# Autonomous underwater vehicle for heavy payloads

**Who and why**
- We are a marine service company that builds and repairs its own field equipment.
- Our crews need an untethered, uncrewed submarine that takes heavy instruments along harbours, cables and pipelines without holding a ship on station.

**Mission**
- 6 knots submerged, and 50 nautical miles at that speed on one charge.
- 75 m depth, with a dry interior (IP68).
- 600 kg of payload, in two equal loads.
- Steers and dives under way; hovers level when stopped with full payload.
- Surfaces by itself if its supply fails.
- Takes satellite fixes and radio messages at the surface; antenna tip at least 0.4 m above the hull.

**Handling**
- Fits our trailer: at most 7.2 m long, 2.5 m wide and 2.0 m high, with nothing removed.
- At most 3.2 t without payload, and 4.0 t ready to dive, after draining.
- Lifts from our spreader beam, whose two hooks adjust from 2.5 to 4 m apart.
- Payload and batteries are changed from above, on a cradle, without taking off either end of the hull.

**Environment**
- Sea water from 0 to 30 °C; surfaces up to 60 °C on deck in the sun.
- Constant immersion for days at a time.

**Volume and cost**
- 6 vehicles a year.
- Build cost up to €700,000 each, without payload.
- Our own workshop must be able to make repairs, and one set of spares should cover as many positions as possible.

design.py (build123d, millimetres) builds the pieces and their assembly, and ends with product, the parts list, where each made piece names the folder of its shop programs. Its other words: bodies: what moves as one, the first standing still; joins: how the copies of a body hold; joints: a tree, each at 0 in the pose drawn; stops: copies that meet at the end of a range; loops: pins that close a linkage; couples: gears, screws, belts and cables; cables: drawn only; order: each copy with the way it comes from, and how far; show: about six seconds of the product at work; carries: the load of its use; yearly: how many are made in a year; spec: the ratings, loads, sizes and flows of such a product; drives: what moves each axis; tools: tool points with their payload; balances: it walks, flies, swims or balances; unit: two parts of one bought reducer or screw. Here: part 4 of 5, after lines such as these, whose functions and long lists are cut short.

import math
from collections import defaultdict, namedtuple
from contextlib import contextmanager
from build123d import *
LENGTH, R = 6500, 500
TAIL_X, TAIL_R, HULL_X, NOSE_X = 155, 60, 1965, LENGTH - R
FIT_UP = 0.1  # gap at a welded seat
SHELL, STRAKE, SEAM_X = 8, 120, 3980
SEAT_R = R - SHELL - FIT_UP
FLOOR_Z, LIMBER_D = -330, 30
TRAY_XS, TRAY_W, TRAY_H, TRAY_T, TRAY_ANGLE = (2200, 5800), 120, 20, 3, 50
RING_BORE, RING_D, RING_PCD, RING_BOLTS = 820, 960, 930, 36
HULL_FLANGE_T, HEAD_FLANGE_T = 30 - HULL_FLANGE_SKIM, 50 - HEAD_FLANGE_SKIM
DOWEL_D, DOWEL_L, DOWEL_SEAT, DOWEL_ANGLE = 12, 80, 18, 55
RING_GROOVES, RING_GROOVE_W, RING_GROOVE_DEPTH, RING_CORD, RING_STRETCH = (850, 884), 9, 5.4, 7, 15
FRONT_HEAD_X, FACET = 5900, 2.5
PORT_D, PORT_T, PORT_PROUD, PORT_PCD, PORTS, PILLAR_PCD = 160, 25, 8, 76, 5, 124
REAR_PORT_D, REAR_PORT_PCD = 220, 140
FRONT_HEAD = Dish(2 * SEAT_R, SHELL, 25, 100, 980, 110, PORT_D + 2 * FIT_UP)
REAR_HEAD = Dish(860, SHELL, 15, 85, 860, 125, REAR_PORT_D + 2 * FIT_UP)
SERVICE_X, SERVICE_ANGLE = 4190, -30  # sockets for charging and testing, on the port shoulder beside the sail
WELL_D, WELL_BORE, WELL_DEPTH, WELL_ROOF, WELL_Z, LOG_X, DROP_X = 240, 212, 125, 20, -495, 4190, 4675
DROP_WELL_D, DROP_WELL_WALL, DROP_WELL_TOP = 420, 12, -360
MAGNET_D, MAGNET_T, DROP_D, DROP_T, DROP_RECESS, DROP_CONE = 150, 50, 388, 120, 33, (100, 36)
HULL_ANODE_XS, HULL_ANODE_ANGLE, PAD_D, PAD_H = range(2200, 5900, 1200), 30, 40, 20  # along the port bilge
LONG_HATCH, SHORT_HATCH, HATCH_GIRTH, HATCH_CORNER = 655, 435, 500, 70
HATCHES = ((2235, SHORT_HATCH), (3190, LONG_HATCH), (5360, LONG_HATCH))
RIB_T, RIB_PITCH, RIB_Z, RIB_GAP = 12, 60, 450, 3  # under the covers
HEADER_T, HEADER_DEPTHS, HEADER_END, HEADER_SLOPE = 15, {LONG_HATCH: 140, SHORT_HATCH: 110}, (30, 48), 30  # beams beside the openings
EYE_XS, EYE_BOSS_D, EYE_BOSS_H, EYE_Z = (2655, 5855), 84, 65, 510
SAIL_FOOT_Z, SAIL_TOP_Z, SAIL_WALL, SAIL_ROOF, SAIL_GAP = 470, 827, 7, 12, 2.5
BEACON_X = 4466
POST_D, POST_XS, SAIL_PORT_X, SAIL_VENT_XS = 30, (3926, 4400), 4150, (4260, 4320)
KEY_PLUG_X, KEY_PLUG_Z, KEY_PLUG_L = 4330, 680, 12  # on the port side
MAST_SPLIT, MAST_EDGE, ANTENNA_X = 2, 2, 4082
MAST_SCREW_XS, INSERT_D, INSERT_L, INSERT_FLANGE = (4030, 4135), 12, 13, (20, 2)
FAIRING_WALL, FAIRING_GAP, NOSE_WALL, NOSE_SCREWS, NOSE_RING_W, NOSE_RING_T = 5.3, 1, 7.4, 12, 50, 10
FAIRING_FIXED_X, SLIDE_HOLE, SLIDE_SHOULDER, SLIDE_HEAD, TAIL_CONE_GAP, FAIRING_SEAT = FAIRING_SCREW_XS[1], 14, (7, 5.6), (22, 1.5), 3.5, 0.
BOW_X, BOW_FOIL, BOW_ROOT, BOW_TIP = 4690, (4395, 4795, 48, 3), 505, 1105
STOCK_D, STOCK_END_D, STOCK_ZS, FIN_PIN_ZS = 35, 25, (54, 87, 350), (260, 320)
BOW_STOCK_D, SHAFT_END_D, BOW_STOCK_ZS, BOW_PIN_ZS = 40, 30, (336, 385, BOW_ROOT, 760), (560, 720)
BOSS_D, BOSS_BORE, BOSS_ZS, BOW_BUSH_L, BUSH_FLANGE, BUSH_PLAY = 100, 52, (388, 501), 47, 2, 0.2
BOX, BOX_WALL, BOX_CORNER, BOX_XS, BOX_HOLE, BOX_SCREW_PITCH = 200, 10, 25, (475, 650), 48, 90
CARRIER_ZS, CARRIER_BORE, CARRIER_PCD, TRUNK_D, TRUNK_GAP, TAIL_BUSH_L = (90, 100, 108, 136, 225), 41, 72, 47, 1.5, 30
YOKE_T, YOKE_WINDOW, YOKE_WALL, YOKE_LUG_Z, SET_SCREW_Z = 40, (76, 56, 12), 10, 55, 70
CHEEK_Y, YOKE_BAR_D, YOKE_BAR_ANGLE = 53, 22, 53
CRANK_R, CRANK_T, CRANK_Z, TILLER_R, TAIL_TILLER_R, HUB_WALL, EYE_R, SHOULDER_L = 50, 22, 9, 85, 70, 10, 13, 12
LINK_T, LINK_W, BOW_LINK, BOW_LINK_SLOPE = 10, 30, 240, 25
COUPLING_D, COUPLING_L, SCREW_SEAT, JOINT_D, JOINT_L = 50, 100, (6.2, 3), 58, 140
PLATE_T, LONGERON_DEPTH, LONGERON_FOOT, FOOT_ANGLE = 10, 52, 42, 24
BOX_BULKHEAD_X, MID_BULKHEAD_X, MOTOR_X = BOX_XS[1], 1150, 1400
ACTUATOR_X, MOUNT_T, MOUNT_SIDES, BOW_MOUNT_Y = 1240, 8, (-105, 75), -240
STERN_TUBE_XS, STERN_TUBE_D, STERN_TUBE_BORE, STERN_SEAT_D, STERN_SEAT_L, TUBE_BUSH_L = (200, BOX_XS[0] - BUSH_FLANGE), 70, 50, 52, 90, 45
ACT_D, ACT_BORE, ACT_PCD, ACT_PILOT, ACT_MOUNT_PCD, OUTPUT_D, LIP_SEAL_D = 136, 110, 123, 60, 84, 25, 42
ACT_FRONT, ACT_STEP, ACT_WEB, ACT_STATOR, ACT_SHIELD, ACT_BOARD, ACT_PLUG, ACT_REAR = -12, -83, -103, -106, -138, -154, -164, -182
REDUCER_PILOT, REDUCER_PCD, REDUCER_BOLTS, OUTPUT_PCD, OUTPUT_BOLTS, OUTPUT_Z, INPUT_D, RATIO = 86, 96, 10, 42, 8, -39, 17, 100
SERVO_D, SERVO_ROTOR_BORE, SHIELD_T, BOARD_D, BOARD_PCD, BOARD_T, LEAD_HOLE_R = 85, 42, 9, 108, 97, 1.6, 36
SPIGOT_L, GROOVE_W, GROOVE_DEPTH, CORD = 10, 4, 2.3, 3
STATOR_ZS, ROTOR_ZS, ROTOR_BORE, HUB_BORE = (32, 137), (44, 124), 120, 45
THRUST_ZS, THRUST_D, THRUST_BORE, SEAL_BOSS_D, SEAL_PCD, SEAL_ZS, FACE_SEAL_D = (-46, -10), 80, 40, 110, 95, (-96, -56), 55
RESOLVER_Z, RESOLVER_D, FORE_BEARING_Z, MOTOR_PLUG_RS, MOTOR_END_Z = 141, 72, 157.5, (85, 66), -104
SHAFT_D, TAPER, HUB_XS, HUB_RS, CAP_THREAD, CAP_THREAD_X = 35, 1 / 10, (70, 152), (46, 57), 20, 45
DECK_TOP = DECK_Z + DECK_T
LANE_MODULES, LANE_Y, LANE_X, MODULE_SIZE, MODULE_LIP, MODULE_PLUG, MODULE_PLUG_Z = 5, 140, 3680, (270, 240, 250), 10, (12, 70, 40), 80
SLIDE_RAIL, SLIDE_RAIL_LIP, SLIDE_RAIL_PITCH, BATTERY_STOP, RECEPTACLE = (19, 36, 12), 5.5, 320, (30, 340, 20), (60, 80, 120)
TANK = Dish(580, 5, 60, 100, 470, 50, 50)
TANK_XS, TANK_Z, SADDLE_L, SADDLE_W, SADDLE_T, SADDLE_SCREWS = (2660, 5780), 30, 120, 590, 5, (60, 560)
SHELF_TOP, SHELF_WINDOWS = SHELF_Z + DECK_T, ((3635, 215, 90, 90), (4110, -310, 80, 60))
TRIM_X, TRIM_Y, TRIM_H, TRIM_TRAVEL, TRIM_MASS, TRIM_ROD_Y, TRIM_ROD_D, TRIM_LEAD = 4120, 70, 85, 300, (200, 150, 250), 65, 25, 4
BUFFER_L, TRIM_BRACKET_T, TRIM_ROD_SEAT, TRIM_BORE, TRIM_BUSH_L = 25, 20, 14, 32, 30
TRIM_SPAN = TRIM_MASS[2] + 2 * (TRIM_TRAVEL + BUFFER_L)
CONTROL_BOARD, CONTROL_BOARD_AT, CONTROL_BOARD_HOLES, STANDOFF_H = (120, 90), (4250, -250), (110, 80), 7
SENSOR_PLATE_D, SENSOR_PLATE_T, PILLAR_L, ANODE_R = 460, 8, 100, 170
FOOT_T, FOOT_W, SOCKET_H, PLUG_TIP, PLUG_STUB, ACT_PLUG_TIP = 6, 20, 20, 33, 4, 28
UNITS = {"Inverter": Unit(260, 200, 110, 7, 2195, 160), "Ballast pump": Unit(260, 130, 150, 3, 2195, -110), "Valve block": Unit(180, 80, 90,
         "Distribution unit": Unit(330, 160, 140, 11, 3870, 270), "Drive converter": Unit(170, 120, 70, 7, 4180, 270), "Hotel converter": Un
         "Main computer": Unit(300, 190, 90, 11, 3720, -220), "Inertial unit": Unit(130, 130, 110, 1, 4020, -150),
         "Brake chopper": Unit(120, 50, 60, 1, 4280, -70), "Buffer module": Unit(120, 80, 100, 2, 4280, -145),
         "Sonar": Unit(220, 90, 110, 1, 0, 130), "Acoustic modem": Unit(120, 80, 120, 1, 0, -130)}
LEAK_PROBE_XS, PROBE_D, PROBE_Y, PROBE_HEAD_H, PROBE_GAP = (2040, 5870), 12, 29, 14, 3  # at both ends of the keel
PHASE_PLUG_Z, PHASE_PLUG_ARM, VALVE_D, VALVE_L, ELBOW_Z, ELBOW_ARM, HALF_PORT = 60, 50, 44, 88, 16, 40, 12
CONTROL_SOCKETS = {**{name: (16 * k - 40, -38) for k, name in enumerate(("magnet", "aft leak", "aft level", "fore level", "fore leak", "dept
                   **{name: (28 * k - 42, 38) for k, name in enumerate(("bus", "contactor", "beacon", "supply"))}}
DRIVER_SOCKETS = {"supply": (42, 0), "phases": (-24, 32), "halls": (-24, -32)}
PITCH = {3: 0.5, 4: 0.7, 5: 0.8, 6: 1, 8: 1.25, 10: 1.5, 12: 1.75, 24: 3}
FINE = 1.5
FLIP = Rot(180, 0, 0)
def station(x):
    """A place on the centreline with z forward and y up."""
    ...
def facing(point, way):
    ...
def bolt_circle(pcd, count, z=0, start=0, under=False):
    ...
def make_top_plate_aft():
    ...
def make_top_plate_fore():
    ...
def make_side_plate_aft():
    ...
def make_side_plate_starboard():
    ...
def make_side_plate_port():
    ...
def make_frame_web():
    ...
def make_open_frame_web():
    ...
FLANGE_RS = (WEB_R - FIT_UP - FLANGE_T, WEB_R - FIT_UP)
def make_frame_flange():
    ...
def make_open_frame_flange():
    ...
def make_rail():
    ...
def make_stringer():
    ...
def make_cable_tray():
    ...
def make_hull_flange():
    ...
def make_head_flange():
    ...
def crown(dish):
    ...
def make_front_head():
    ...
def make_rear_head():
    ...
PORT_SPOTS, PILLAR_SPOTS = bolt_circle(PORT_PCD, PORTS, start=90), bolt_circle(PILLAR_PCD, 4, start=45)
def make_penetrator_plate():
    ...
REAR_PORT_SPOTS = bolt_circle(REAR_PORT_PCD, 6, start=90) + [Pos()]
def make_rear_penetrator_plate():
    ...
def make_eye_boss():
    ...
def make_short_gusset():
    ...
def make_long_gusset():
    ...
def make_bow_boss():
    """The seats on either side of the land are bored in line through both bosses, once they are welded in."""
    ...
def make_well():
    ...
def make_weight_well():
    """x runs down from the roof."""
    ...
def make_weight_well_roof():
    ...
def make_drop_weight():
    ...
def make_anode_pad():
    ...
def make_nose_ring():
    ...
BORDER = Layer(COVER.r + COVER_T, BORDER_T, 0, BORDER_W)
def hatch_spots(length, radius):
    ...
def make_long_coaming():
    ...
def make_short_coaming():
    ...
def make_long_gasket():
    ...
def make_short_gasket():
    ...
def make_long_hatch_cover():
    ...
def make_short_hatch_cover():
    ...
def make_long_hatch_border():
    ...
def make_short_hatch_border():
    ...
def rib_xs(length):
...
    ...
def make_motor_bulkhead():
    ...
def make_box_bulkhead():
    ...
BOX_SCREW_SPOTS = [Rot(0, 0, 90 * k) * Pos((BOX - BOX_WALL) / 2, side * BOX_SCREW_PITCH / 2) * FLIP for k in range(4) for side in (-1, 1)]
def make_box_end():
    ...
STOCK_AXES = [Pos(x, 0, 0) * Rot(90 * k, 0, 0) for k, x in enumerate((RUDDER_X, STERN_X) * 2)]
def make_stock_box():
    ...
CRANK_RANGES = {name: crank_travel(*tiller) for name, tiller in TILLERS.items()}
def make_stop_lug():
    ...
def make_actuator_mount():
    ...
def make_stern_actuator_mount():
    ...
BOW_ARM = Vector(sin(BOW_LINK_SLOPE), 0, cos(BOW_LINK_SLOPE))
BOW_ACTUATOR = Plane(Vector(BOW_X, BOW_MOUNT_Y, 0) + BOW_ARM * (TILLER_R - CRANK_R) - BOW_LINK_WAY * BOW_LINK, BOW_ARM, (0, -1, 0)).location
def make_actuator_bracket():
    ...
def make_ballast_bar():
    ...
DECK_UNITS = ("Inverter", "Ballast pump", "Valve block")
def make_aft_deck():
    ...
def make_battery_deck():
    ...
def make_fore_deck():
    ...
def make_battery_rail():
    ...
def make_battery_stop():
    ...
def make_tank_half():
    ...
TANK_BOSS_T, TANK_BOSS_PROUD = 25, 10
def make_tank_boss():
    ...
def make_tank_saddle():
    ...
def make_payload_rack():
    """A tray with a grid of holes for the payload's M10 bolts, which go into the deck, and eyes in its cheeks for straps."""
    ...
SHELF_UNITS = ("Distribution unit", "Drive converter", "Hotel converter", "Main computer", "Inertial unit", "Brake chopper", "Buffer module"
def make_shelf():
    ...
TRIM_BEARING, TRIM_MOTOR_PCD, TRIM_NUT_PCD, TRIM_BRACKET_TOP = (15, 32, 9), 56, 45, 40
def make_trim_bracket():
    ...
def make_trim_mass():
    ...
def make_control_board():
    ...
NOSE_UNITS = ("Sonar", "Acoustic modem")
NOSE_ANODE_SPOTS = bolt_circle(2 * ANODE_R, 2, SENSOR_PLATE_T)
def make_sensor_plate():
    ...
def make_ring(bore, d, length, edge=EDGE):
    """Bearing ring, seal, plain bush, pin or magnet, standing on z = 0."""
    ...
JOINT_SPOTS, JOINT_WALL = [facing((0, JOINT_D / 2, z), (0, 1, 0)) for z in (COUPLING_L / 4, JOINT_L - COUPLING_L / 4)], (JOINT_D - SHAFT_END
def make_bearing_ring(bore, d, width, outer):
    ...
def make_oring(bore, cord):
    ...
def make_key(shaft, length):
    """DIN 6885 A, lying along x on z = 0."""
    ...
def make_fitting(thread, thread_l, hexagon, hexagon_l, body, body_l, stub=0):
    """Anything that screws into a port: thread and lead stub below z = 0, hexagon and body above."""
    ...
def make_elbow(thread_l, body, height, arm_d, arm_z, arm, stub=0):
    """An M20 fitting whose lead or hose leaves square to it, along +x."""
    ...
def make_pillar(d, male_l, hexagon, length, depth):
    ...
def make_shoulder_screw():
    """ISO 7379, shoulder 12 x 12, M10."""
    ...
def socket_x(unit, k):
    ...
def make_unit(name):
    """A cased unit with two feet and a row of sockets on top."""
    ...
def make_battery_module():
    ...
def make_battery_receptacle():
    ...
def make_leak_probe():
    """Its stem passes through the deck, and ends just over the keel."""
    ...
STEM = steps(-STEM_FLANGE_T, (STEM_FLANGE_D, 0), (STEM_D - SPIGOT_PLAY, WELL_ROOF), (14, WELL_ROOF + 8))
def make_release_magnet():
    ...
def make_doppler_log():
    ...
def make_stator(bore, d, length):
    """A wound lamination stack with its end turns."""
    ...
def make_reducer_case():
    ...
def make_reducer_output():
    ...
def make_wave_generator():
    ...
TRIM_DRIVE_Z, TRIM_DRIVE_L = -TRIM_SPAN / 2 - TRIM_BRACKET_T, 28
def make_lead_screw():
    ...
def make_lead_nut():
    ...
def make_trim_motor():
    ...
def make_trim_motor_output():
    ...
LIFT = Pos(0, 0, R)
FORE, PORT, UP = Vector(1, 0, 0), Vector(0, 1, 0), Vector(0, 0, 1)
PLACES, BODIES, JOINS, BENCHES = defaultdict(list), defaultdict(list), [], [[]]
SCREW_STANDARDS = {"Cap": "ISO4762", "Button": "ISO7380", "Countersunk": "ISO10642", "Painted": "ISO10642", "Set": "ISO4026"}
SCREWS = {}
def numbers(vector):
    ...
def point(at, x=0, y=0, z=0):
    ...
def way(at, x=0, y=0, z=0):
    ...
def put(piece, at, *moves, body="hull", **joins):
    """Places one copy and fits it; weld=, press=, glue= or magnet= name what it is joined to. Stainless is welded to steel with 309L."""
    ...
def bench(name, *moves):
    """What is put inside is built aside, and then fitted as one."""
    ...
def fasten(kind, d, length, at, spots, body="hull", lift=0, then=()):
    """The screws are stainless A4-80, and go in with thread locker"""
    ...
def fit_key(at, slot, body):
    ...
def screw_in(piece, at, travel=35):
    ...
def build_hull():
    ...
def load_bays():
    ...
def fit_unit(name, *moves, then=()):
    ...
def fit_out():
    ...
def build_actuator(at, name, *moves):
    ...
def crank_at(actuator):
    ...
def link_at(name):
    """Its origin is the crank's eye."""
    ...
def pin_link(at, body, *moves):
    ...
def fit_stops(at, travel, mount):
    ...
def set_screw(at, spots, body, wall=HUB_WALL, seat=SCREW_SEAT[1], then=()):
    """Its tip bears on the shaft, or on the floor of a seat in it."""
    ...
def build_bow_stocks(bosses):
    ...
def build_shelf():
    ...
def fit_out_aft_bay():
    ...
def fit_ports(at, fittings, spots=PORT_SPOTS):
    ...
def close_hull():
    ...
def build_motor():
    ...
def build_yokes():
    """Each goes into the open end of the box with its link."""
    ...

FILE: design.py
def build_tail():
    with bench("tail unit", FORE * -250):
        motor_bulkhead = put("Motor bulkhead", station(MOTOR_BULKHEAD_X))
        mounts = []
        for piece, (name, at) in zip(("Actuator mount", "Stern actuator mount"), TAIL_ACTUATORS.items()):
            mounts.append(put(piece, at, FORE * -50, weld=motor_bulkhead))
            fit_stops(at, CRANK_RANGES[name], mounts[-1])
        mid_bulkhead = put("Mid bulkhead", station(MID_BULKHEAD_X), FORE * -50, weld=mounts)
        longerons = []
        for k in range(4):
            turn = Rot(45 + 90 * k, 0, 0)
            longerons.append(put("Longeron", turn * Rot(90, 0, 0) * Pos(0, 0, -PLATE_T / 2), way(turn, z=100), weld=[motor_bulkhead, mid_bulkhead]))
            put("Frame foot", turn * station(FOOT_X), FORE * 50, weld=longerons[-1])
        box_bulkhead = put("Box bulkhead", station(BOX_BULKHEAD_X), FORE * -50, weld=longerons)
        put("Stock box", Pos(), FORE * -50, weld=box_bulkhead)
        for number, axis in enumerate(STOCK_AXES, 1):
            with bench(f"bush carrier {number}", way(axis, z=60)):
                carrier = put("Bush carrier", axis)
                for at in (axis * Pos(0, 0, CARRIER_ZS[0]) * FLIP, axis * Pos(0, 0, CARRIER_ZS[-1])):
                    put("Tail bush", at, way(at, z=40), press=carrier)
            fasten("Cap", 6, 16, axis, CARRIER_SPOTS)
        build_yokes()
        for name, actuator in TAIL_ACTUATORS.items():
            put("Crank", crank_at(actuator), way(actuator, x=160), body=f"{name} crank")
            pin_link(link_at(name) * Pos(0, 0, (LINK_T - SHOULDER_L) / 2), f"{name} crank")
            build_actuator(actuator, name, way(actuator, z=-120))
            set_screw(crank_at(actuator), lever_holes(OUTPUT_D, CRANK_R)[2].spots, f"{name} crank", seat=0)
        build_motor()
        with bench("tail shaft", FORE * -750):
            put("Tail shaft", SHAFT_LINE, body="propeller")
            fit_key(SHAFT_LINE, TAIL_SHAFT_KEYWAYS[1], "propeller")
        set_screw(AFT_JOINT, JOINT_SPOTS[:1], "propeller", JOINT_WALL)
        with bench("stern tube", FORE * -480):
            end = put("Box end", BOX_END_AT)
            tube = put("Stern tube", station(0), FORE * -50, weld=end)
            put("Stern tube bush", station(STERN_TUBE_XS[1]), FORE * 60, press=tube)
            put("Stern bush", station(0), FORE * -100, press=tube)
            set_screw(station(0), BUSH_SCREW_SPOTS, "hull", STERN_TUBE_WALL)
        fasten("Cap", 5, 20, BOX_END_AT, BOX_SCREW_SPOTS)
        fit_anodes(station(MID_BULKHEAD_X), TAIL_ANODE_SPOTS)
    fasten("Cap", 12, 75, station(FOOT_X), [RING_SPOTS[k] for k in UNDER_FEET])


def fit_anodes(at, spots):
    for spot in spots:
        put("Anode", at * spot, way(at * spot, z=30))
        fasten("Cap", 8, 16, at, [spot], lift=8, then=[way(at * spot, z=15), UP * math.copysign(R, point(at * spot).Z)])


# ---- Sensors, fairings, sail, fins, propeller and hatches
def fit_fin(piece, axis, body, pins, travel):
    fin = put(piece, axis, way(axis, z=travel), body=body)
    for z in pins:
        put("Fin pin", axis * facing((0, -FIN_PIN_L / 2, z), (0, 1, 0)), way(axis, y=70), body=body, press=fin)

def finish():
    fit_ports(FRONT_PORTS, ("Bulkhead connector", "Depth sensor", "Blank plug", "Bulkhead connector", "Blank plug"))
    for spot in PILLAR_SPOTS:
        screw_in("Pillar", FRONT_PORTS * spot)
    put("Sensor plate", SENSOR_PLATE_AT, FORE * 50)
    fasten("Cap", 8, 20, SENSOR_PLATE_AT, PILLAR_SPOTS, lift=SENSOR_PLATE_T)
    for name in NOSE_UNITS:
        fit_unit(name, FORE * 50)
    fit_anodes(SENSOR_PLATE_AT, NOSE_ANODE_SPOTS)
    fit_anodes(Pos(), [pad * Pos(0, 0, PAD_H) for pad in PADS])
    put("Nose fairing", station(NOSE_X), FORE * 450)
    fasten("Painted", 5, 16, station(NOSE_X), NOSE_SCREW_SPOTS)
    for piece, half in (("Tail fairing", Pos()), ("Lower tail fairing", FLIP)):
        with bench(piece.lower(), way(half, z=520)):
            fairing = put(piece, half)
            put("Rudder root", half, way(half, z=30), glue=fairing)
        fasten("Painted", 5, 16, half, FAIRING_SCREW_SPOTS)
        for spot in FAIRING_SLIDE_SPOTS:
            screw_in("Fairing screw", half * spot * Pos(0, 0, -FAIRING_WALL - FAIRING_SEAT))
    fit_ports(SERVICE_PORTS, ("Isolator plug", "Charge socket", "Data socket", "Vacuum port", "Relief valve"))
    fit_ports(SAIL_PORTS, ("Blank plug", "Bulkhead connector", "Blank plug", "Bulkhead connector", "Bulkhead connector"))
    sail = Pos(ANTENNA_X, 0, 0)
    with bench("sail", UP * 360):
        put("Sail", sail)
        screw_in("Antenna", sail * on_sail(ANTENNA_X))
        screw_in("Beacon", sail * on_sail(BEACON_X))
        screw_in("Key plug", sail * key_plug_spot())
        with bench("mast", UP * 230):
            foot = put("Mast foot", sail * on_sail(ANTENNA_X))
            for x in MAST_SCREW_XS:
                put("Mast insert", sail * on_sail(x), UP * 150, glue=foot)
            put("Mast radome", sail * on_sail(ANTENNA_X), UP * 40, glue=foot)
        fasten("Countersunk", 8, 25, sail, MAST_SEAT_SPOTS)
    fasten("Painted", 8, 30, sail, SAIL_SCREW_SPOTS)
    for axis, piece, body in zip(STOCK_AXES, ("Rudder", "Stern plane") * 2, ("rudders", "stern planes") * 2):
        fit_fin(piece, axis, body, FIN_PIN_ZS, 260)
    for axis in BOW_AXES:
        fit_fin("Bow plane", axis, "bow planes", BOW_PIN_ZS, 280)
    fit_key(SHAFT_LINE, PROP_KEYWAY, "propeller")
    put("Propeller", SHAFT_LINE, FORE * -120, body="propeller")
    put("Propeller cap", SHAFT_LINE, FORE * -40, body="propeller")
    fasten("Set", 8, 35, SHAFT_LINE, [CAP_LOCK_SPOT], "propeller", 35 - CAP_WALL)
    # A permanent magnet holds the weight with the power on or off; it falls only when the release coil is fed.
    put("Drop weight", MAGNET_AT * Pos(0, 0, DROP_RECESS - MAGNET_T - DROP_T), UP * -150, magnet="Release magnet-1")
    for x in EYE_XS:
        screw_in("Lifting eye", Pos(x, 0, EYE_Z), 45)
    load_bays()
    for x, length in HATCHES:
        at, size = Pos(x, 0, 0), HATCH_NAMES[length]
        put(f"{size} gasket", at, UP * 100)
        with bench(f"hatch cover at {x}", UP * 150):
            cover = put(f"{size} hatch cover", at)
            for rib in rib_xs(length):
                put("Cover rib", station(x + rib - RIB_T / 2), UP * -60, weld=cover)
        put(f"{size} hatch border", at, UP * 100)
        fasten("Button", 8, 25, at, hatch_spots(length, BORDER.r + BORDER.t))


def tank_halves(x):
    return [Pos(0, 0, TANK_Z) * station(x) * turn for turn in (Pos(), Rot(0, 180, 0))]


def tank_ports(x):
    """The level sensor's and the hose's; the fore tank's hose leaves to port, and the aft tank's to starboard."""
    return [at * TANK_END * Rot(0, 0, 180 * (x > SEAM_X)) for at in tank_halves(x)]


HATCH_NAMES, FIN_BODIES = {LONG_HATCH: "Long", SHORT_HATCH: "Short"}, {"rudder": "rudders", "stern": "stern planes", "bow": "bow planes"}
SERVO_STATOR_L, LINK_BUSH_L, FIN_PIN_L = 30, SHOULDER_L - 0.4, 45
ENCODER_ROD_Z = OUTPUT_Z - 4 + ENCODER_ROD_SEAT - ENCODER_ROD_L
TRAY_R = math.sqrt(FLANGE_RS[0] ** 2 - (TRAY_W / 2) ** 2) - 0.1
HEADER_R = math.sqrt(SEAT_R ** 2 - HEADER_T ** 2) - FIT_UP
MAGNET_AT, LOG_AT = Pos(DROP_X, 0, DROP_WELL_TOP), Pos(LOG_X, 0, WELL_Z + WELL_DEPTH)
PADS = [Rot(180 + HULL_ANODE_ANGLE, 0, 0) * Pos(x, 0, R) for x in HULL_ANODE_XS]
RECEPTACLES = [Pos(LANE_X, y, DECK_TOP) for y in (-LANE_Y, LANE_Y)]
TANK_END = Pos(0, 0, crown(TANK) + TANK_BOSS_PROUD)
REAR_HEAD_AT = station(HULL_X - HEAD_FLANGE_T) * Rot(0, 180, 0)
REAR_PORTS = REAR_HEAD_AT * Pos(0, 0, crown(REAR_HEAD) + PORT_PROUD)
FRONT_PORTS = station(FRONT_HEAD_X + crown(FRONT_HEAD) + PORT_PROUD)
SAIL_PORTS, SERVICE_PORTS = (Rot(angle, 0, 0) * Pos(x, 0, R + PORT_PROUD) for x, angle in ((SAIL_PORT_X, 0), (SERVICE_X, SERVICE_ANGLE)))
SEA_VALVE_AT = REAR_PORTS * REAR_PORT_SPOTS[4] * Pos(0, 0, -PORT_T) * FLIP
SENSOR_PLATE_AT = FRONT_PORTS * Pos(0, 0, PILLAR_L)
UNIT_BASES = {name: at for names, at in ((DECK_UNITS, Pos(0, 0, DECK_TOP)), (SHELF_UNITS, Pos(0, 0, SHELF_TOP)), (NOSE_UNITS, SENSOR_PLATE_AT * Pos(0, 0, SENSOR_PLATE_T))) for name in names}
RING_SPOTS = bolt_circle(RING_PCD, RING_BOLTS, under=True)
UNDER_FEET = [k for k in range(RING_BOLTS) if abs(360 * k / RING_BOLTS % 90 - 45) < FOOT_ANGLE / 2]
BOW_AXES = [Pos(BOW_X, 0, 0) * Rot(angle, 0, 0) for angle in (90, -90)]
TILLER_AT = Plane((BOW_X, -TILLER_Z, 0), -BOW_ARM, (0, -1, 0)).location
TAIL_ACTUATORS = {"rudder": Plane((ACTUATOR_X, TAIL_TILLER_R - CRANK_R, YOKE_LUG_Z + SHOULDER_L + CRANK_Z + CRANK_T), PORT, -UP).location,
                  "stern": Plane((ACTUATOR_X, -CHEEK_Y - CRANK_Z - CRANK_T, CRANK_R - TAIL_TILLER_R), -UP, PORT).location}
ACTUATORS = {"bow": BOW_ACTUATOR, **TAIL_ACTUATORS}
SHAFT_LINE = station(0) * Rot(0, 0, 180)
AFT_JOINT, FORE_JOINT = (SHAFT_LINE * Pos(0, 0, x) for x in (AFT_JOINT_X, FORE_JOINT_X))
BOX_END_AT = station(BOX_XS[0] - MOUNT_T)
TRIM_AT = Pos(0, TRIM_Y, SHELF_TOP + TRIM_H) * station(TRIM_X)
CONTROL_BOARD_PLACE = Pos(*CONTROL_BOARD_AT, SHELF_TOP + STANDOFF_H)

bow_bosses = build_hull()
fit_out()
build_bow_stocks(bow_bosses)
build_shelf()
fit_out_aft_bay()
close_hull()
build_tail()
finish()


# ============================================================ Cables and hoses
# Ties hold them to the trays' holes and to the frames
BEND = 3.8  # radius of a bend, in diameters
POWER, SIGNAL, WET, HOSE = "orange rubber", "grey rubber", "black rubber", "blue rubber"
CABLES = []


def cable(d, finish, start, *rest):
    """From one terminal, past points or lists of points, to another; its corners are rounded."""
    *between, end = rest
    points = [Vector(p) for part in (start, *between, end[::-1]) for p in (part if isinstance(part, list) else [part])]
    ways = [(b - a).normalized() for a, b in zip(points, points[1:])]
    marks = [(points[0], ways[0])]
    for corner, before, after in zip(points[1:], ways, ways[1:]):
        reach = BEND * d * math.tan(math.radians(before.get_angle(after) / 2))
        marks += [(corner - before * reach, before), (corner + after * reach, after)]
    marks.append((points[-1], ways[-1]))
    CABLES.append({"d": d, "finish": finish, "through": [["hull", numbers(p + LIFT.position), numbers(direction)] for p, direction in marks]})


def terminal(at, run=0):
    """Where a cable starts, and how far it runs straight from there."""
    return [point(at), point(at, z=run)] if run else [point(at)]


def socket(name, k, run):
    unit = UNITS[name]
    return terminal(UNIT_BASES[name] * Pos(unit.x + socket_x(unit, k), unit.y, unit.h + SOCKET_H), run)


def board_socket(name, run):
    return terminal(CONTROL_BOARD_PLACE * Pos(*CONTROL_SOCKETS[name], BOARD_T), run)


def dry_end(at, run):
    return terminal(at * FLIP * Pos(0, 0, PORT_T + PLUG_STUB), run)


def wet_end(at, run):
    return terminal(at * Pos(0, 0, PLUG_TIP), run)


def actuator_plug(name, run):
    return terminal(ACTUATORS[name] * ACT_PLUG_SPOT * Pos(0, 0, ACT_PLUG_TIP), run)


def tray(side, lane, *xs):
    """A run in the port (1) or starboard (-1) tray; lane counts outboard from its middle."""
    return [point(Rot(-side * TRAY_ANGLE, 0, 0), x, side * lane, TRAY_R - TRAY_T - 9) for x in xs]


def under_deck(roof, run, back, y, z):
    """From a well's stem, in a bight that lets its plug be drawn out below, under the starboard rail and up the side of the batteries."""
    start, corner = terminal(roof * Pos(0, 0, STEM[-1][1]), run)
    x, low = corner.X - back, FLOOR_Z - 12
    return [start, corner, corner + PORT * 150, (x, 150, corner.Z), (x, -100, corner.Z), (x, -170, low), (x, y, low), (x, y, z)]


def elbow_end(at, run, z=ELBOW_Z, arm=ELBOW_ARM):
    return terminal(at * facing((arm, 0, z), (1, 0, 0)), run)


def receptacle_end(lane, x, side, z, run=0):
    """On the port (1) or starboard (-1) side of a lane's receptacle."""
    return terminal(RECEPTACLES[lane] * facing((x, side * RECEPTACLE[1] / 2, z), (0, side, 0)), run)


REAR = [REAR_PORTS * spot for spot in REAR_PORT_SPOTS]
FRONT, TOP, SERVICE = ([at * spot for spot in PORT_SPOTS] for at in (FRONT_PORTS, SAIL_PORTS, SERVICE_PORTS))
MOTOR_PLUGS = [station(MOTOR_X) * spot for spot in MOTOR_PLUG_SPOTS]
AFT_TANK, FORE_TANK = (tank_ports(x) for x in TANK_XS)
PROBES = [terminal(Pos(x, 0, DECK_TOP) * facing((0, -PROBE_D / 2, PROBE_HEAD_H - 4), -PORT), 320) for x in LEAK_PROBE_XS]
PHASE_LOOP_R = 250

# 100 V: batteries, charging, inverter, pump and converters
for k, (x, top) in enumerate(((-15, (3615, 235, 253)), (-45, (3590, 235, 287)))):
    cable(14, (POWER, WET)[k], receptacle_end(0, x, 1, 75), receptacle_end(1, x, -1, 75))
    cable(14, (POWER, WET)[k], receptacle_end(1, x, 1, 75, 55), top, socket("Distribution unit", k, 58 + 34 * k))
cable(12, POWER, socket("Distribution unit", 2, 62), (3700, 305, 257), tray(1, 6, 3600, 2500), socket("Inverter", 6, 300))
cable(12, WET, socket("Distribution unit", 3, 62), tray(1, 24, 3740, 2470), socket("Inverter", 5, 270))
cable(8, POWER, socket("Distribution unit", 4, 40), tray(1, 45, 3790, 2600), socket("Ballast pump", 2, 350))
cable(12, POWER, dry_end(SERVICE[1], 130), socket("Distribution unit", 8, 90))
cable(6, SIGNAL, dry_end(SERVICE[0], 90), socket("Distribution unit", 7, 125))
cable(8, POWER, socket("Distribution unit", 10, 35), socket("Drive converter", 0, 105))
cable(8, POWER, socket("Distribution unit", 9, 35), (4040, 215, 230), (4290, 215, 190), socket("Hotel converter", 0, 65))
# The stator's leads run without a joint to right-angle plugs, in loops that let them be mated once the tail is bolted on
for k, (port, gland) in enumerate(zip(REAR[1:4], MOTOR_PLUGS)):
    cable(12, POWER, socket("Inverter", 2 - k, 184 - 42 * k), dry_end(port, 100))
    plug = elbow_end(port, PHASE_LOOP_R - REAR_PORT_PCD / 2 - PHASE_PLUG_ARM, PHASE_PLUG_Z, PHASE_PLUG_ARM)
    lead = terminal(gland * Pos(0, 0, STATOR_ZS[1] - FORE_FACE), plug[0].X - MOTOR_X - STATOR_ZS[1])
    cable(12, WET, lead, lead[1] + way(gland, x=PHASE_LOOP_R - MOTOR_PLUG_RS[0]), plug)
cable(8, SIGNAL, socket("Inverter", 3, 235), (2100, 20, 70), dry_end(REAR[6], 220))
cable(8, WET, wet_end(REAR[6], 56), (1642, -200, 0), (1642, -170, 140), wet_end(MOTOR_PLUGS[3], 35))
cable(3, SIGNAL, dry_end(MOTOR_PLUGS[3], 15), terminal(MOTOR_PLUGS[3] * Pos(30 - MOTOR_PLUG_RS[1], 0, RESOLVER_Z - FORE_FACE) * FLIP, 12))

# 48 V and bus: the three fin actuators, the trim motor and the chopper that takes what they feed back
for name, k, lane, port in (("rudder", 1, -12, REAR[0]), ("stern", 2, -26, REAR[5])):
    cable(8, POWER, socket("Drive converter", k, 125 + 15 * k), tray(1, lane, 4060, 2230), dry_end(port, 110 + 50 * k))
    plug = actuator_plug(name, 31)
    cable(8, WET, wet_end(port, 35), plug[1] + FORE * (wet_end(port, 35)[1] - plug[1]).X, plug)
cable(8, POWER, socket("Drive converter", 6, 130), actuator_plug("bow", 65))
cable(6, POWER, socket("Drive converter", 5, 95), socket("Brake chopper", 0, 105))
cable(6, POWER, socket("Drive converter", 4, 110), (4190, 150, 235), (3472, 70, 235), terminal(TRIM_AT * Pos(0, 0, TRIM_DRIVE_Z - 150) * FLIP, 28))
cable(6, SIGNAL, socket("Drive converter", 3, 140), (4150, 100, 265), socket("Main computer", 8, 120))
for at in ACTUATORS.values():
    board = at * Pos(0, 0, ACT_BOARD) * FLIP
    for name, hole, finish in zip(("phases", "halls"), DRIVER_LEAD_HOLES, (POWER, SIGNAL)):
        stator = ACT_BOARD - ACT_STATOR + SERVO_STATOR_L
        cable(3, finish, terminal(board * Pos(*DRIVER_SOCKETS[name], BOARD_T), 24), terminal(board * hole * Pos(0, 0, stator - BOARD_T), 24 + BOARD_T - stator))
    for pin, finish in zip((-1.5, -0.5, 0.5, 1.5), (POWER, WET, SIGNAL, SIGNAL)):
        cable(2, finish, terminal(board * Pos(*DRIVER_SOCKETS["supply"], BOARD_T) * Pos(0, 3.96 * pin), ACT_BOARD - ACT_PLUG - BOARD_T), terminal(board * Pos(ACT_BORE / 2, 2.6 * pin, ACT_BOARD - ACT_PLUG)))

# 24 V and bus: computer, control board, valves
cable(6, POWER, socket("Hotel converter", 1, 190), (4250, 40, 345), socket("Main computer", 7, 200))
cable(6, POWER, socket("Hotel converter", 2, 165), socket("Buffer module", 1, 135))
cable(6, POWER, socket("Buffer module", 0, 35), board_socket("supply", 146))
cable(6, POWER, socket("Hotel converter", 3, 150), tray(1, -44, 4400, 2560), (2380, -100, 200), socket("Valve block", 4, 330))
cable(5, POWER, socket("Valve block", 0, 90), (2000, -200, -95), terminal(SEA_VALVE_AT * Pos(0, 0, VALVE_L), 60))

# The computer's instruments
cable(5, SIGNAL, receptacle_end(0, -30, 1, 40), receptacle_end(1, -30, -1, 40))
cable(5, SIGNAL, socket("Main computer", 0, 40), (3480, -260, 185), (3480, -260, -230), receptacle_end(0, -30, -1, 65, 80))
cable(6, SIGNAL, socket("Main computer", 1, 110), tray(-1, -30, 3520, 2420), socket("Inverter", 4, 260))
for name, k, lane, port in (("Sonar", 2, -44, FRONT[0]), ("Acoustic modem", 3, -30, FRONT[3])):
    cable(8, SIGNAL, socket("Main computer", k, 175 - 20 * k), tray(-1, lane, 3760, 5830), (5990, -190 - 15 * k, 200), dry_end(port, 35))
    cable(8, WET, wet_end(port, PILLAR_L + SENSOR_PLATE_T + UNITS[name].h + SOCKET_H + 35 - PLUG_TIP), socket(name, 0, 35))
cable(6, SIGNAL, socket("Main computer", 4, 245), dry_end(TOP[1], 70))
cable(6, SIGNAL, socket("Main computer", 5, 225), (4100, 80, 385), dry_end(SERVICE[2], 50))
cable(6, SIGNAL, under_deck(LOG_AT, 26, 100, -325, 200), (3900, -290, 200), socket("Main computer", 6, 55))
cable(6, SIGNAL, socket("Main computer", 10, 55), socket("Inertial unit", 0, 35))
cable(5, SIGNAL, socket("Main computer", 9, 85), board_socket("bus", 185))

# The control board's outputs and sensors
cable(5, SIGNAL, board_socket("contactor", 260), (4000, 150, 300), socket("Distribution unit", 5, 100))
cable(6, SIGNAL, socket("Distribution unit", 6, 60), (3960, 150, 325), (4060, 60, 420), dry_end(TOP[4], 50))
cable(5, SIGNAL, board_socket("beacon", 280), dry_end(TOP[3], 70))
cable(5, SIGNAL, under_deck(MAGNET_AT, 21, 195, -315, -150), (4130, -305, -60), (4130, -305, 100), board_socket("magnet", 56))
cable(5, SIGNAL, board_socket("aft leak", 150), tray(-1, 40, 4150, 2300), (2040, -326, 100), PROBES[0])
cable(5, SIGNAL, board_socket("aft level", 185), tray(-1, 22, 4160, 3000), wet_end(AFT_TANK[0], 30))
cable(5, SIGNAL, board_socket("fore level", 190), tray(-1, 4, 4340, 5830), (6000, -250, 120), wet_end(FORE_TANK[0], 26))
cable(5, SIGNAL, board_socket("fore leak", 150), tray(-1, 40, 4360, 5820), PROBES[1])
cable(5, SIGNAL, board_socket("depth", 175), tray(-1, 22, 4370, 5830), (6030, -220, 60), dry_end(FRONT[1], 22))

# Under the sail each lead has a service loop, so that it is plugged in with the sail held clear of the hull
in_roof = lambda x, run: terminal(Pos(x, 0, SAIL_TOP_Z - SAIL_ROOF - 4) * FLIP, run)
cable(6, WET, wet_end(TOP[1], 40), (3965, 12, 580), (3965, 12, 660), (4230, 12, 660), (4230, 12, 740), in_roof(ANTENNA_X, 70))
cable(5, WET, wet_end(TOP[3], 40), (4540, -36, 580), (4540, -36, 650), (4290, -36, 650), (4290, -36, 760), (4420, -36, 760), in_roof(BEACON_X, 50))
cable(6, WET, wet_end(TOP[4], 40), (4540, 45, 580), (4540, 40, KEY_PLUG_Z), terminal(Pos(ANTENNA_X, 0, 0) * key_plug_spot() * FLIP * Pos(0, 0, KEY_PLUG_L), 50))

# Ballast water: sea inlet, sea valve, pump, valve block, tanks. These four are hoses of 8 bore for 25 bar, with swaged ends
cable(12, HOSE, elbow_end(SEA_VALVE_AT, 52), socket("Ballast pump", 0, 47))
cable(12, HOSE, socket("Ballast pump", 1, 55), socket("Valve block", 1, 115))
cable(12, HOSE, socket("Valve block", 3, 215), elbow_end(AFT_TANK[1], 130))
cable(12, HOSE, socket("Valve block", 2, 175), (2380, -40, -60), (2380, 335, -60), (2520, 335, -200), (5545, 335, -200), elbow_end(FORE_TANK[1], 295))


# ============================================================ The pieces
STEEL, STAINLESS, ALLOY, SHEET_ALLOY = "structural steel S355", "stainless steel 316", "aluminium 6061-T6", "aluminium 5052-H32"
YELLOW, PRIMER = "#c99f1c paint", "light grey paint"
MADE = {
    (STEEL, YELLOW): ["Top plate aft", "Top plate fore", "Side plate aft", "Side plate starboard", "Side plate port", "Long hatch cover", "Short hatch cover", "Well", "Weight well",
                      "Weight well roof", "Drop weight", "Anode pad"],
    (STEEL, PRIMER): ["Frame web", "Open frame web", "Frame flange", "Open frame flange", "Rail", "Stringer", "Cable tray", "Hull flange", "Head flange", "Front head", "Rear head", "Nose ring",
                      "Long coaming", "Short coaming", "Long header", "Short header", "Cover rib", "Short gusset", "Long gusset", "Sail post", "Actuator bracket"],
    ("mild steel S235", "dark grey paint"): ["Ballast bar", "Trim mass"],
    (STAINLESS, YELLOW): ["Bow boss"],
    (STAINLESS, "stainless steel"): ["Long hatch border", "Short hatch border", "Eye boss", "Penetrator plate", "Rear penetrator plate", "Tank half", "Tank boss", "Tank saddle", "Tail shaft", "Intermediate shaft", "Coupling", "Stern tube", "Motor shaft",
                                     "Rotor shaft", "Output shaft", "Tail stock", "Bow stock", "Cross shaft", "Bush carrier", "Yoke", "Yoke cheek", "Tiller cheek", "Yoke bar", "Crank", "Tiller", "Rudder link", "Stern link", "Bow link", "Longeron",
                                     "Frame foot", "Mid bulkhead", "Motor bulkhead", "Box bulkhead", "Box end", "Stock box", "Actuator mount", "Stern actuator mount", "Stop lug", "Sensor plate", "Seal retainer"],
    (ALLOY, "black anodised aluminium"): ["Motor housing", "Drive shield", "Seal housing", "Fore shield", "Actuator housing", "Actuator cover", "Actuator cap"],
    (ALLOY, "aluminium"): ["Rotor hub", "Bearing shield", "Trim bracket", "Aft deck", "Battery deck", "Fore deck", "Battery rail", "Battery stop", "Shelf"],
    (SHEET_ALLOY, "aluminium"): ["Payload rack"],
    ("aluminium A356", YELLOW): ["Sail"],
    ("ASA", YELLOW): ["Nose fairing", "Tail fairing", "Lower tail fairing"],
    ("PETG", YELLOW): ["Mast foot", "Mast radome", "Rudder root"],
    ("phenolic laminate", YELLOW): ["Rudder", "Stern plane", "Bow plane"],
    ("phosphor bronze", "bronze"): ["Propeller", "Propeller cap"],
    ("acetal (POM)", "black plastic"): ["Stern bush", "Stern tube bush", "Tail bush", "Bow bush"],
    ("rubber NBR", "black rubber"): ["Long gasket", "Short gasket"],
    ("FR4", "green"): ["Driver board", "Control board"],
}


def thread(male, d, pitch, start, end):
    return {"male": male, "d": d, "pitch": pitch, "from": numbers(start), "to": numbers(end)}


def male(d, length, pitch=FINE, z=0):
    return thread(True, d, pitch, (0, 0, z), (0, 0, z - length))


def female(spots, d, depth):
    return [thread(False, d, PITCH[d], point(spot), point(spot, z=-depth)) for spot in spots]


def bought(name, finish=None, grams=None, *threads, **more):
    entry = {"bought": name, "finish": finish, "grams": grams, "threads": list(threads), **more}
    return {key: value for key, value in entry.items() if value}


BRIGHT, DARK, RUBBER = "stainless steel", "dark grey paint", "black rubber"
REDUCER = "strain wave reducer, size 25, 100:1, 87 Nm, with cross-roller output bearing"
FACE_SEAL, TRIM_SCREW = "double mechanical face seal cartridge 35 x 55 x 30 with oil chamber", "lead screw Tr20x4 with machined ends and flanged bronze nut"
TRIM_MOTOR, THRUST_BEARING = "brushless gear motor 48 V 60 W, 150 rpm, 3 Nm, hollow output, with encoder and CAN driver", "angular contact ball bearing 7208 B, 40 x 80 x 18"
ROLLER_BEARING = "cylindrical roller bearing NU 1005, 25 x 47 x 12"
MAIN_MOTOR, RESOLVER = "frameless permanent-magnet motor 230 x 105, 100 V, 7.5 kW, 900 rpm, 80 Nm, 95 A, with thermistor", "frameless resolver 72 x 30 x 16, potted"
SERVO = "frameless brushless motor 85 x 30, 48 V, 150 W, 1.4 Nm at 2.5 A, 3.2 Nm peak, with Hall sensors"
BOUGHT = {
    **{name: bought(f"{SCREW_STANDARDS[kind]} M{d}x{length}", YELLOW if kind == "Painted" else BRIGHT) for name, (kind, d, length) in SCREWS.items()},
    **{name: bought(f"parallel key DIN 6885 A {name[4:]}, stainless", BRIGHT) for name in PLACES if name.startswith("Key ") and name != "Key plug"},
    **{f"Bearing {size} {side} ring": bought(f"BEARING {size}") for size in (6804, 6205, 6002) for side in ("inner", "outer")},
    "Thrust bearing inner ring": bought(THRUST_BEARING, "steel", 130),
    "Thrust bearing outer ring": bought(THRUST_BEARING, "steel", 240),
    "Output bearing inner ring": bought(ROLLER_BEARING, "steel", 35),
    "Output bearing outer ring": bought(ROLLER_BEARING, "steel", 49),
    "Wave spring": bought("wave spring washer 42 x 51 x 0.5 for bearing 6205, 130 N", "steel", 3, material="spring steel", flexible=True),
    "Universal joint": bought(f"universal joint DIN 808, stainless, {JOINT_D} x {JOINT_L}, bores 30 H7 with keyways, 250 Nm, in a greased boot", BRIGHT, 2100, *female(JOINT_SPOTS, 6, JOINT_WALL)),
    "Dowel": bought(f"dowel pin ISO 2338 {DOWEL_D} m6 x {DOWEL_L}, stainless", BRIGHT, 70),
    "Fairing screw": bought("shoulder screw M5 x 10 with a wide low head, stainless", YELLOW, 8, male(5, 10, PITCH[5])),
    "Lock nut": bought("bearing lock nut KM8, M40x1.5, self-locking", "steel", 85, thread(False, THRUST_BORE, FINE, (0, 0, 0), (0, 0, 9))),
    "Face seal seat": bought(FACE_SEAL, BRIGHT, 210),
    "Face seal sleeve": bought(FACE_SEAL, BRIGHT, 150),
    "Motor stator": bought(MAIN_MOTOR, "copper", 14500),
    "Motor rotor": bought(MAIN_MOTOR, "steel", 3300),
    "Resolver stator": bought(RESOLVER, "copper", 190),
    "Resolver rotor": bought(RESOLVER, "steel", 110),
    "Servo stator": bought(SERVO, "copper", 480),
    "Servo rotor": bought(SERVO, "steel", 130),
    "Reducer case": bought(REDUCER, "steel", 950),
    "Reducer output": bought(REDUCER, "steel", 370, *female(OUTPUT_SPOTS, 8, 14)),
    "Wave generator": bought(REDUCER, "steel", 180),
    "Encoder rod": bought(f"ground stainless rod 6 h9 x {ENCODER_ROD_L}", BRIGHT, 27),
    "Encoder magnet": bought("MAGNET 6x3"),
    "Output seal": bought("rotary shaft seal 25 x 42 x 7, FKM, for 10 bar", RUBBER, 9, material="rubber FKM"),
    "Bow stock seal": bought("rotary shaft seal 40 x 52 x 7, FKM, for 10 bar", RUBBER, 10, material="rubber FKM"),
    "Actuator O-ring": bought("ORING 105x3"),
    "Motor O-ring": bought("ORING 225x3"),
    "Seal housing O-ring": bought("ORING 75x3"),
    **{f"Hull O-ring {d - RING_GROOVE_W}": bought(f"O-ring {d - RING_GROOVE_W - RING_STRETCH} x {RING_CORD}, NBR, stretched so that it stays in its groove", RUBBER, 125, material="rubber NBR") for d in RING_GROOVES},
    "Standoff": bought("hexagon spacer M3 x 7, male 15 and female", "brass", 2, male(3, 15, 0.5), *female([Pos(0, 0, STANDOFF_H)], 3, 5.5)),
    "Board standoff": bought("hexagon spacer M3 x 7, male 8 and female", "brass", 2, male(3, 8, 0.5), *female([Pos(0, 0, STANDOFF_H)], 3, 5.5)),
    "Pillar": bought("hexagon spacer M8 x 100, male and female, stainless", BRIGHT, 110, male(8, 12, 1.25), *female([Pos(0, 0, PILLAR_L)], 8, 16)),
    "Shoulder screw": bought("shoulder screw ISO 7379 12 x 12, M10, stainless", BRIGHT, 35, male(10, 16)),
    "Link bush": bought("polymer plain bearing 12 x 14 x 12", "grey plastic", 1, material="acetal (POM)"),
    "Mast insert": bought("flanged threaded bush M8 x 13, knurled, stainless", BRIGHT, 9, *female([Pos(0, 0, INSERT_L)], 8, INSERT_L)),
    "Fin pin": bought(f"coiled spring pin ISO 8748 10 x {FIN_PIN_L}, stainless", YELLOW, 19),
    "Lead screw": bought(TRIM_SCREW, "steel", 2100),
    "Lead nut": bought(TRIM_SCREW, "bronze", 330),
    "Trim motor": bought(TRIM_MOTOR, DARK, 1100),
    "Trim motor output": bought(TRIM_MOTOR, "steel", 70),
    "Guide rod": bought("hardened and ground shaft 25 h6", "chrome", 3570),
    "Trim bush": bought("sintered bronze bush 25 x 32 x 30", "bronze", 62, material="sintered bronze"),
    "Buffer": bought("polyurethane stop ring 25 x 40 x 25", RUBBER, 23, material="TPU"),
    "Bulkhead connector": bought("wet-mate bulkhead connector M20x1.5 with O-ring and keyed plug", BRIGHT, 170, male(20, PORT_T)),
    "Phase connector": bought("wet-mate bulkhead connector M20x1.5, one pole, 200 A, with O-ring and right-angle plug", BRIGHT, 420, male(20, PORT_T)),
    "Phase gland": bought("pressure-tight cable gland M20x1.5 for 12 mm cable, 20 bar, with O-ring", BRIGHT, 90, male(20, HALF_PORT)),
    "Charge socket": bought("wet-mate bulkhead socket M20x1.5, 2 poles, 60 A, and pilot, with O-ring and pressure cap", YELLOW, 190, male(20, PORT_T)),
    "Data socket": bought("wet-mate bulkhead socket M20x1.5 for Ethernet, with O-ring and pressure cap", YELLOW, 170, male(20, PORT_T)),
    "Isolator plug": bought("wet-mate bulkhead socket M20x1.5 with O-ring and shorting key plug", YELLOW, 170, male(20, PORT_T)),
    "Actuator connector": bought("wet-mate bulkhead connector M12x1.5, 4 poles, 10 A, with O-ring and keyed plug", BRIGHT, 45, male(12, 12)),
    "Sea inlet": bought("sea-water strainer, M20x1.5, 25 bar", BRIGHT, 240, male(20, HALF_PORT)),
    "Sea valve": bought("solenoid hull valve 24 V, normally closed, 25 bar both ways, M20x1.5 with O-ring", BRIGHT, 750, male(20, HALF_PORT)),
    "Depth sensor": bought("pressure sensor 0 to 16 bar, 4-20 mA, M20x1.5", BRIGHT, 140, male(20, PORT_T)),
    "Blank plug": bought("blanking plug M20x1.5 with O-ring", BRIGHT, 95, male(20, PORT_T)),
    "Vacuum port": bought("vacuum test port M20x1.5 with cap", BRIGHT, 120, male(20, PORT_T)),
    "Relief valve": bought("pressure relief valve 0.5 bar, M20x1.5", BRIGHT, 120, male(20, PORT_T)),
    "Hose fitting": bought("hose elbow M20x1.5, 25 bar, with flexible dip tube", BRIGHT, 130, male(20, PORT_T)),
    "Level sensor": bought("tank level sensor 4-20 mA, M20x1.5", BRIGHT, 140, male(20, PORT_T)),
    "Key plug": bought("wet-mate socket M12x1.5 with shorting key plug", YELLOW, 40, male(12, KEY_PLUG_L)),
    "Antenna": bought("submersible GNSS, Iridium and radio antenna, M12x1.5", "black plastic", 110, male(12, SAIL_ROOF + 4)),
    "Beacon": bought("strobe and locator beacon with its own battery, M12x1.5", "light grey paint", 160, male(12, SAIL_ROOF + 4)),
    "Lifting eye": bought("high-tensile eye bolt M24, grade 8, zinc-flake coated, 8000 kg in line", BRIGHT, 870, male(24, 36, PITCH[24])),
    "Release magnet": bought("permanent holding magnet 3500 N with release coil 24 V 22 W, submersible, with flange and O-ring stem", BRIGHT, 7500),
    "Doppler log": bought("Doppler velocity log 600 kHz, 24 V 8 W, with flange and O-ring stem", "black plastic", 3800),
    "Anode": bought("zinc disc anode, 80 across", "zinc", 600, material="zinc"),
    "Leak probe": bought("bilge water probe with two electrodes on a stem of 200", "black plastic", 45),
    "Battery module": bought("lithium battery module 100 V 45 Ah, 4.5 kWh, in a metal case, with protection, thermistors, fuse, CAN and touch-proof stacking plugs", "blue paint", 36000),
    "Battery receptacle": bought("blind-mate receptacle for a stack of battery modules, 100 V 200 A, with CAN", "black plastic", 900),
    "Brake chopper": bought("brake chopper with resistor, clamps 48 V at 54 V, 20 A peak, 50 W", "aluminium", 450),
    "Buffer module": bought("supercapacitor buffer module 24 V, 5 kJ", "aluminium", 1100),
    "Inverter": bought("motor inverter 100 V, 100 A, 150 A peak, with resolver input and CAN", "aluminium", 6000),
    "Ballast pump": bought("reversible seawater gear pump 100 V 400 W, 25 bar, 10 l/min, with 10 bar relief valve and CAN driver", "blue paint", 12000),
    "Valve block": bought("block of two solenoid valves 24 V, normally closed, 25 bar, with an output for the hull valve and CAN", BRIGHT, 4500),
    "Distribution unit": bought("power distribution unit 100 V 200 A with remote isolator, fuses, contactor, precharge, insulation monitor, CAN junction and switched charging input", DARK, 8000),
    "Drive converter": bought("isolated converter 100 V to 48 V 20 A, with fused outlets and CAN junction", "aluminium", 2200),
    "Hotel converter": bought("isolated converter 100 V to 24 V 20 A, with fused outlets and CAN junction", "aluminium", 2200),
    "Main computer": bought("fanless vehicle computer 24 V 60 W with CAN, Ethernet, GNSS receiver and radio", DARK, 5000),
    "Inertial unit": bought("fibre-optic inertial navigation unit 24 V 12 W", "orange paint", 3000),
    "Sonar": bought("forward-looking multibeam sonar 24 V 30 W", "black plastic", 3800),
    "Acoustic modem": bought("acoustic modem and positioning transponder 24 V 20 W", "black plastic", 2000),
}
PIECES = {name: {"folder": name.lower().replace(" ", "_"), "material": material, "finish": finish} for (material, finish), names in MADE.items() for name in names} | BOUGHT
PIECES["Tail shaft"]["threads"] = [male(CAP_THREAD, TAIL_SHAFT_RELIEF[1] - 2 - CAP_THREAD_X, z=TAIL_SHAFT_RELIEF[1] - 2)]
PIECES["Propeller cap"]["threads"] = [thread(False, CAP_THREAD, FINE, (0, 0, HUB_XS[0]), (0, 0, CAP_THREAD_X - 2))]


def copies(name, piece):
    return [at * piece for at in PLACES[name]]


if __name__ == "__main__":
    assembly = Compound(children=[
        *copies("Side plate aft", make_side_plate_aft()),  # Side plate aft
        *copies("Side plate starboard", make_side_plate_starboard()),  # Side plate starboard
        *copies("Open frame web", make_open_frame_web()),  # Open frame web
        *copies("Open frame flange", make_open_frame_flange()),  # Open frame flange
        *copies("Frame web", make_frame_web()),  # Frame web
        *copies("Frame flange", make_frame_flange()),  # Frame flange
        *copies("Rail", make_rail()),  # Rail
        *copies("Stringer", make_stringer()),  # Stringer
        *copies("Cable tray", make_cable_tray()),  # Cable tray
        *copies("Side plate port", make_side_plate_port()),  # Side plate port
        *copies("Short header", make_short_header()),  # Short header
        *copies("Long header", make_long_header()),  # Long header
        *copies("Well", make_well()),  # Well
        *copies("Weight well", make_weight_well()),  # Weight well
        *copies("Weight well roof", make_weight_well_roof()),  # Weight well roof
        *copies("Anode pad", make_anode_pad()),  # Anode pad
        *copies("Bow boss", make_bow_boss()),  # Bow boss

        *copies("Top plate aft", make_top_plate_aft()),  # Top plate aft
        *copies("Short coaming", make_short_coaming()),  # Short coaming
        *copies("Long coaming", make_long_coaming()),  # Long coaming
        *copies("Eye boss", make_eye_boss()),  # Eye boss
        *copies("Short gusset", make_short_gusset()),  # Short gusset
        *copies("Long gusset", make_long_gusset()),  # Long gusset
        *copies("Sail post", make_sail_post()),  # Sail post
        *copies("Top plate fore", make_top_plate_fore()),  # Top plate fore
        *copies("Penetrator plate", make_penetrator_plate()),  # Penetrator plate
        *copies("Front head", make_front_head()),  # Front head
        *copies("Nose ring", make_nose_ring()),  # Nose ring
        *copies("Hull flange", make_hull_flange()),  # Hull flange
        *copies("Ballast bar", make_ballast_bar()),  # Ballast bar
        *copies("Fore deck", make_fore_deck()),  # Fore deck
        *copies("Battery deck", make_battery_deck()),  # Battery deck
        *copies("Battery rail", make_battery_rail()),  # Battery rail
        *copies("Battery stop", make_battery_stop()),  # Battery stop
        *copies("Aft deck", make_aft_deck()),  # Aft deck
        *copies("Tank saddle", make_tank_saddle()),  # Tank saddle
        *copies("Tank half", make_tank_half()),  # Tank half
        *copies("Tank boss", make_tank_boss()),  # Tank boss
        *copies("Payload rack", make_payload_rack()),  # Payload rack
        *copies("Bow bush", make_bow_bush()),  # Bow bush
        *copies("Cross shaft", make_cross_shaft()),  # Cross shaft
        *copies("Tiller", make_tiller()),  # Tiller
        *copies("Coupling", make_coupling()),  # Coupling
        *copies("Bow stock", make_bow_stock()),  # Bow stock
        *copies("Shelf", make_shelf()),  # Shelf
        *copies("Actuator bracket", make_actuator_bracket()),  # Actuator bracket
        *copies("Stop lug", make_stop_lug()),  # Stop lug
        *copies("Actuator housing", make_actuator_housing()),  # Actuator housing
        *copies("Rotor shaft", make_rotor_shaft()),  # Rotor shaft
        *copies("Bearing shield", make_bearing_shield()),  # Bearing shield
        *copies("Output shaft", make_output_shaft()),  # Output shaft
        *copies("Actuator cover", make_actuator_cover()),  # Actuator cover
        *copies("Driver board", make_driver_board()),  # Driver board
        *copies("Actuator cap", make_actuator_cap()),  # Actuator cap
        *copies("Crank", make_crank()),  # Crank
        *copies("Trim mass", make_trim_mass()),  # Trim mass
        *copies("Trim bracket", make_trim_bracket()),  # Trim bracket
        *copies("Control board", make_control_board()),  # Control board
        *copies("Bow link", make_bow_link()),  # Bow link
        *copies("Head flange", make_head_flange()),  # Head flange
        *copies("Rear head", make_rear_head()),  # Rear head
        *copies("Rear penetrator plate", make_rear_penetrator_plate()),  # Rear penetrator plate
        *copies("Motor bulkhead", make_motor_bulkhead()),  # Motor bulkhead
        *copies("Actuator mount", make_actuator_mount()),  # Actuator mount
        *copies("Stern actuator mount", make_stern_actuator_mount()),  # Stern actuator mount
        *copies("Mid bulkhead", make_mid_bulkhead()),  # Mid bulkhead
        *copies("Longeron", make_longeron()),  # Longeron
        *copies("Frame foot", make_frame_foot()),  # Frame foot
        *copies("Box bulkhead", make_box_bulkhead()),  # Box bulkhead
        *copies("Stock box", make_stock_box()),  # Stock box
        *copies("Box end", make_box_end()),  # Box end
        *copies("Stern tube", make_stern_tube()),  # Stern tube
        *copies("Bush carrier", make_bush_carrier()),  # Bush carrier
        *copies("Tail bush", make_tail_bush()),  # Tail bush
        *copies("Yoke", make_yoke()),  # Yoke
        *copies("Yoke bar", make_yoke_bar()),  # Yoke bar
        *copies("Tiller cheek", make_tiller_cheek()),  # Tiller cheek
        *copies("Yoke cheek", make_yoke_cheek()),  # Yoke cheek
        *copies("Stern link", make_stern_link()),  # Stern link
        *copies("Tail stock", make_tail_stock()),  # Tail stock
        *copies("Rudder link", make_rudder_link()),  # Rudder link
        *copies("Drive shield", make_drive_shield()),  # Drive shield
        *copies("Motor shaft", make_motor_shaft()),  # Motor shaft
        *copies("Seal housing", make_seal_housing()),  # Seal housing
        *copies("Seal retainer", make_seal_retainer()),  # Seal retainer
        *copies("Rotor hub", make_rotor_hub()),  # Rotor hub
        *copies("Motor housing", make_motor_housing()),  # Motor housing
        *copies("Fore shield", make_fore_shield()),  # Fore shield
        *copies("Intermediate shaft", make_intermediate_shaft()),  # Intermediate shaft
        *copies("Tail shaft", make_tail_shaft()),  # Tail shaft
        *copies("Stern bush", make_stern_bush()),  # Stern bush
        *copies("Stern tube bush", make_stern_tube_bush()),  # Stern tube bush
        *copies("Sensor plate", make_sensor_plate()),  # Sensor plate
        *copies("Nose fairing", make_nose_fairing()),  # Nose fairing
        *copies("Tail fairing", make_tail_fairing()),  # Tail fairing
        *copies("Rudder root", make_rudder_root()),  # Rudder root
        *copies("Lower tail fairing", make_lower_tail_fairing()),  # Lower tail fairing
        *copies("Sail", make_sail()),  # Sail
        *copies("Mast foot", make_mast_foot()),  # Mast foot
        *copies("Mast radome", make_mast_radome()),  # Mast radome
        *copies("Rudder", make_rudder()),  # Rudder
        *copies("Stern plane", make_stern_plane()),  # Stern plane
        *copies("Bow plane", make_bow_plane()),  # Bow plane
        *copies("Propeller", make_propeller()),  # Propeller
        *copies("Propeller cap", make_propeller_cap()),  # Propeller cap
        *copies("Drop weight", make_drop_weight()),  # Drop weight
        *copies("Short gasket", make_short_gasket()),  # Short gasket
        *copies("Short hatch cover", make_short_hatch_cover()),  # Short hatch cover
        *copies("Cover rib", make_cover_rib()),  # Cover rib
        *copies("Short hatch border", make_short_hatch_border()),  # Short hatch border
        *copies("Long gasket", make_long_gasket()),  # Long gasket
        *copies("Long hatch cover", make_long_hatch_cover()),  # Long hatch cover
        *copies("Long hatch border", make_long_hatch_border()),  # Long hatch border
        *copies("Release magnet", make_release_magnet()),  # Release magnet
        *copies("Doppler log", make_doppler_log()),  # Doppler log
        *copies("Leak probe", make_leak_probe()),  # Leak probe
        *copies("Level sensor", make_fitting(20, PORT_T, 27, 8, 22, PLUG_TIP - 8)),  # Level sensor
        *copies("Hose fitting", make_elbow(PORT_T, 22, 28, 18, ELBOW_Z, ELBOW_ARM)),  # Hose fitting
        *copies("Battery module", make_battery_module()),  # Battery module
        *copies("Battery receptacle", make_battery_receptacle()),  # Battery receptacle
        *copies("Bow stock seal", make_ring(BOW_STOCK_D, BOSS_BORE + 0.25, 7)),  # Bow stock seal
        *copies("Key 8x7x40", make_key(SHAFT_END_D, 40)),  # Key 8x7x40
        *copies("Key 8x7x32", make_key(SHAFT_END_D, 32)),  # Key 8x7x32
        *copies("Servo stator", make_stator(53, SERVO_D - 0.04, SERVO_STATOR_L)),  # Servo stator
        *copies("Servo rotor", make_ring(SERVO_ROTOR_BORE, 52, SERVO_ROTOR_ZS[1] - SERVO_ROTOR_ZS[0])),  # Servo rotor
        *copies("Bearing 6804 inner ring", make_bearing_ring(*SERVO_BEARING, False)),  # Bearing 6804 inner ring
        *copies("Bearing 6804 outer ring", make_bearing_ring(*SERVO_BEARING, True)),  # Bearing 6804 outer ring
        *copies("Key 5x5x20", make_key(INPUT_D, 20)),  # Key 5x5x20
        *copies("Standoff", make_pillar(3, 15, 5.5, STANDOFF_H, 5.5)),  # Standoff
        *copies("Reducer case", make_reducer_case()),  # Reducer case
        *copies("Reducer output", make_reducer_output()),  # Reducer output
        *copies("Wave generator", make_wave_generator()),  # Wave generator
        *copies("Encoder rod", make_ring(0, 6 - SLIP, ENCODER_ROD_L, 0.6)),  # Encoder rod
        *copies("Encoder magnet", make_ring(0, 6, 3, 0.15)),  # Encoder magnet
        *copies("Actuator O-ring", make_oring(105, CORD)),  # Actuator O-ring
        *copies("Output seal", make_ring(OUTPUT_D, LIP_SEAL_D + 0.25, 7)),  # Output seal
        *copies("Output bearing inner ring", make_bearing_ring(*OUTPUT_BEARING, False)),  # Output bearing inner ring
        *copies("Output bearing outer ring", make_bearing_ring(*OUTPUT_BEARING, True)),  # Output bearing outer ring
        *copies("Actuator connector", make_fitting(12, 12, 17, 6, 15, ACT_PLUG_TIP - 6)),  # Actuator connector
        *copies("Key 8x7x28", make_key(SHAFT_END_D, 28)),  # Key 8x7x28
        *copies("Trim bush", make_ring(TRIM_ROD_D + 0.1, TRIM_BORE + 0.05, TRIM_BUSH_L)),  # Trim bush
        *copies("Lead screw", make_lead_screw()),  # Lead screw
        *copies("Lead nut", make_lead_nut()),  # Lead nut
        *copies("Guide rod", make_ring(0, TRIM_ROD_D, TRIM_SPAN + 2 * TRIM_ROD_SEAT - 1)),  # Guide rod
        *copies("Buffer", make_ring(TRIM_ROD_D - 0.4, 40, BUFFER_L)),  # Buffer
        *copies("Bearing 6002 inner ring", make_bearing_ring(*TRIM_BEARING, False)),  # Bearing 6002 inner ring
        *copies("Bearing 6002 outer ring", make_bearing_ring(*TRIM_BEARING, True)),  # Bearing 6002 outer ring
        *copies("Trim motor", make_trim_motor()),  # Trim motor
        *copies("Trim motor output", make_trim_motor_output()),  # Trim motor output
        *copies("Distribution unit", make_unit("Distribution unit")),  # Distribution unit
        *copies("Drive converter", make_unit("Drive converter")),  # Drive converter
        *copies("Hotel converter", make_unit("Hotel converter")),  # Hotel converter
        *copies("Main computer", make_unit("Main computer")),  # Main computer
        *copies("Inertial unit", make_unit("Inertial unit")),  # Inertial unit
        *copies("Brake chopper", make_unit("Brake chopper")),  # Brake chopper
        *copies("Buffer module", make_unit("Buffer module")),  # Buffer module
        *copies("Board standoff", make_pillar(3, 8, 5.5, STANDOFF_H, 5.5)),  # Board standoff
        *copies("Link bush", make_ring(12.04, 14.04, LINK_BUSH_L, 0.2)),  # Link bush
        *copies("Shoulder screw", make_shoulder_screw()),  # Shoulder screw
        *copies("Inverter", make_unit("Inverter")),  # Inverter
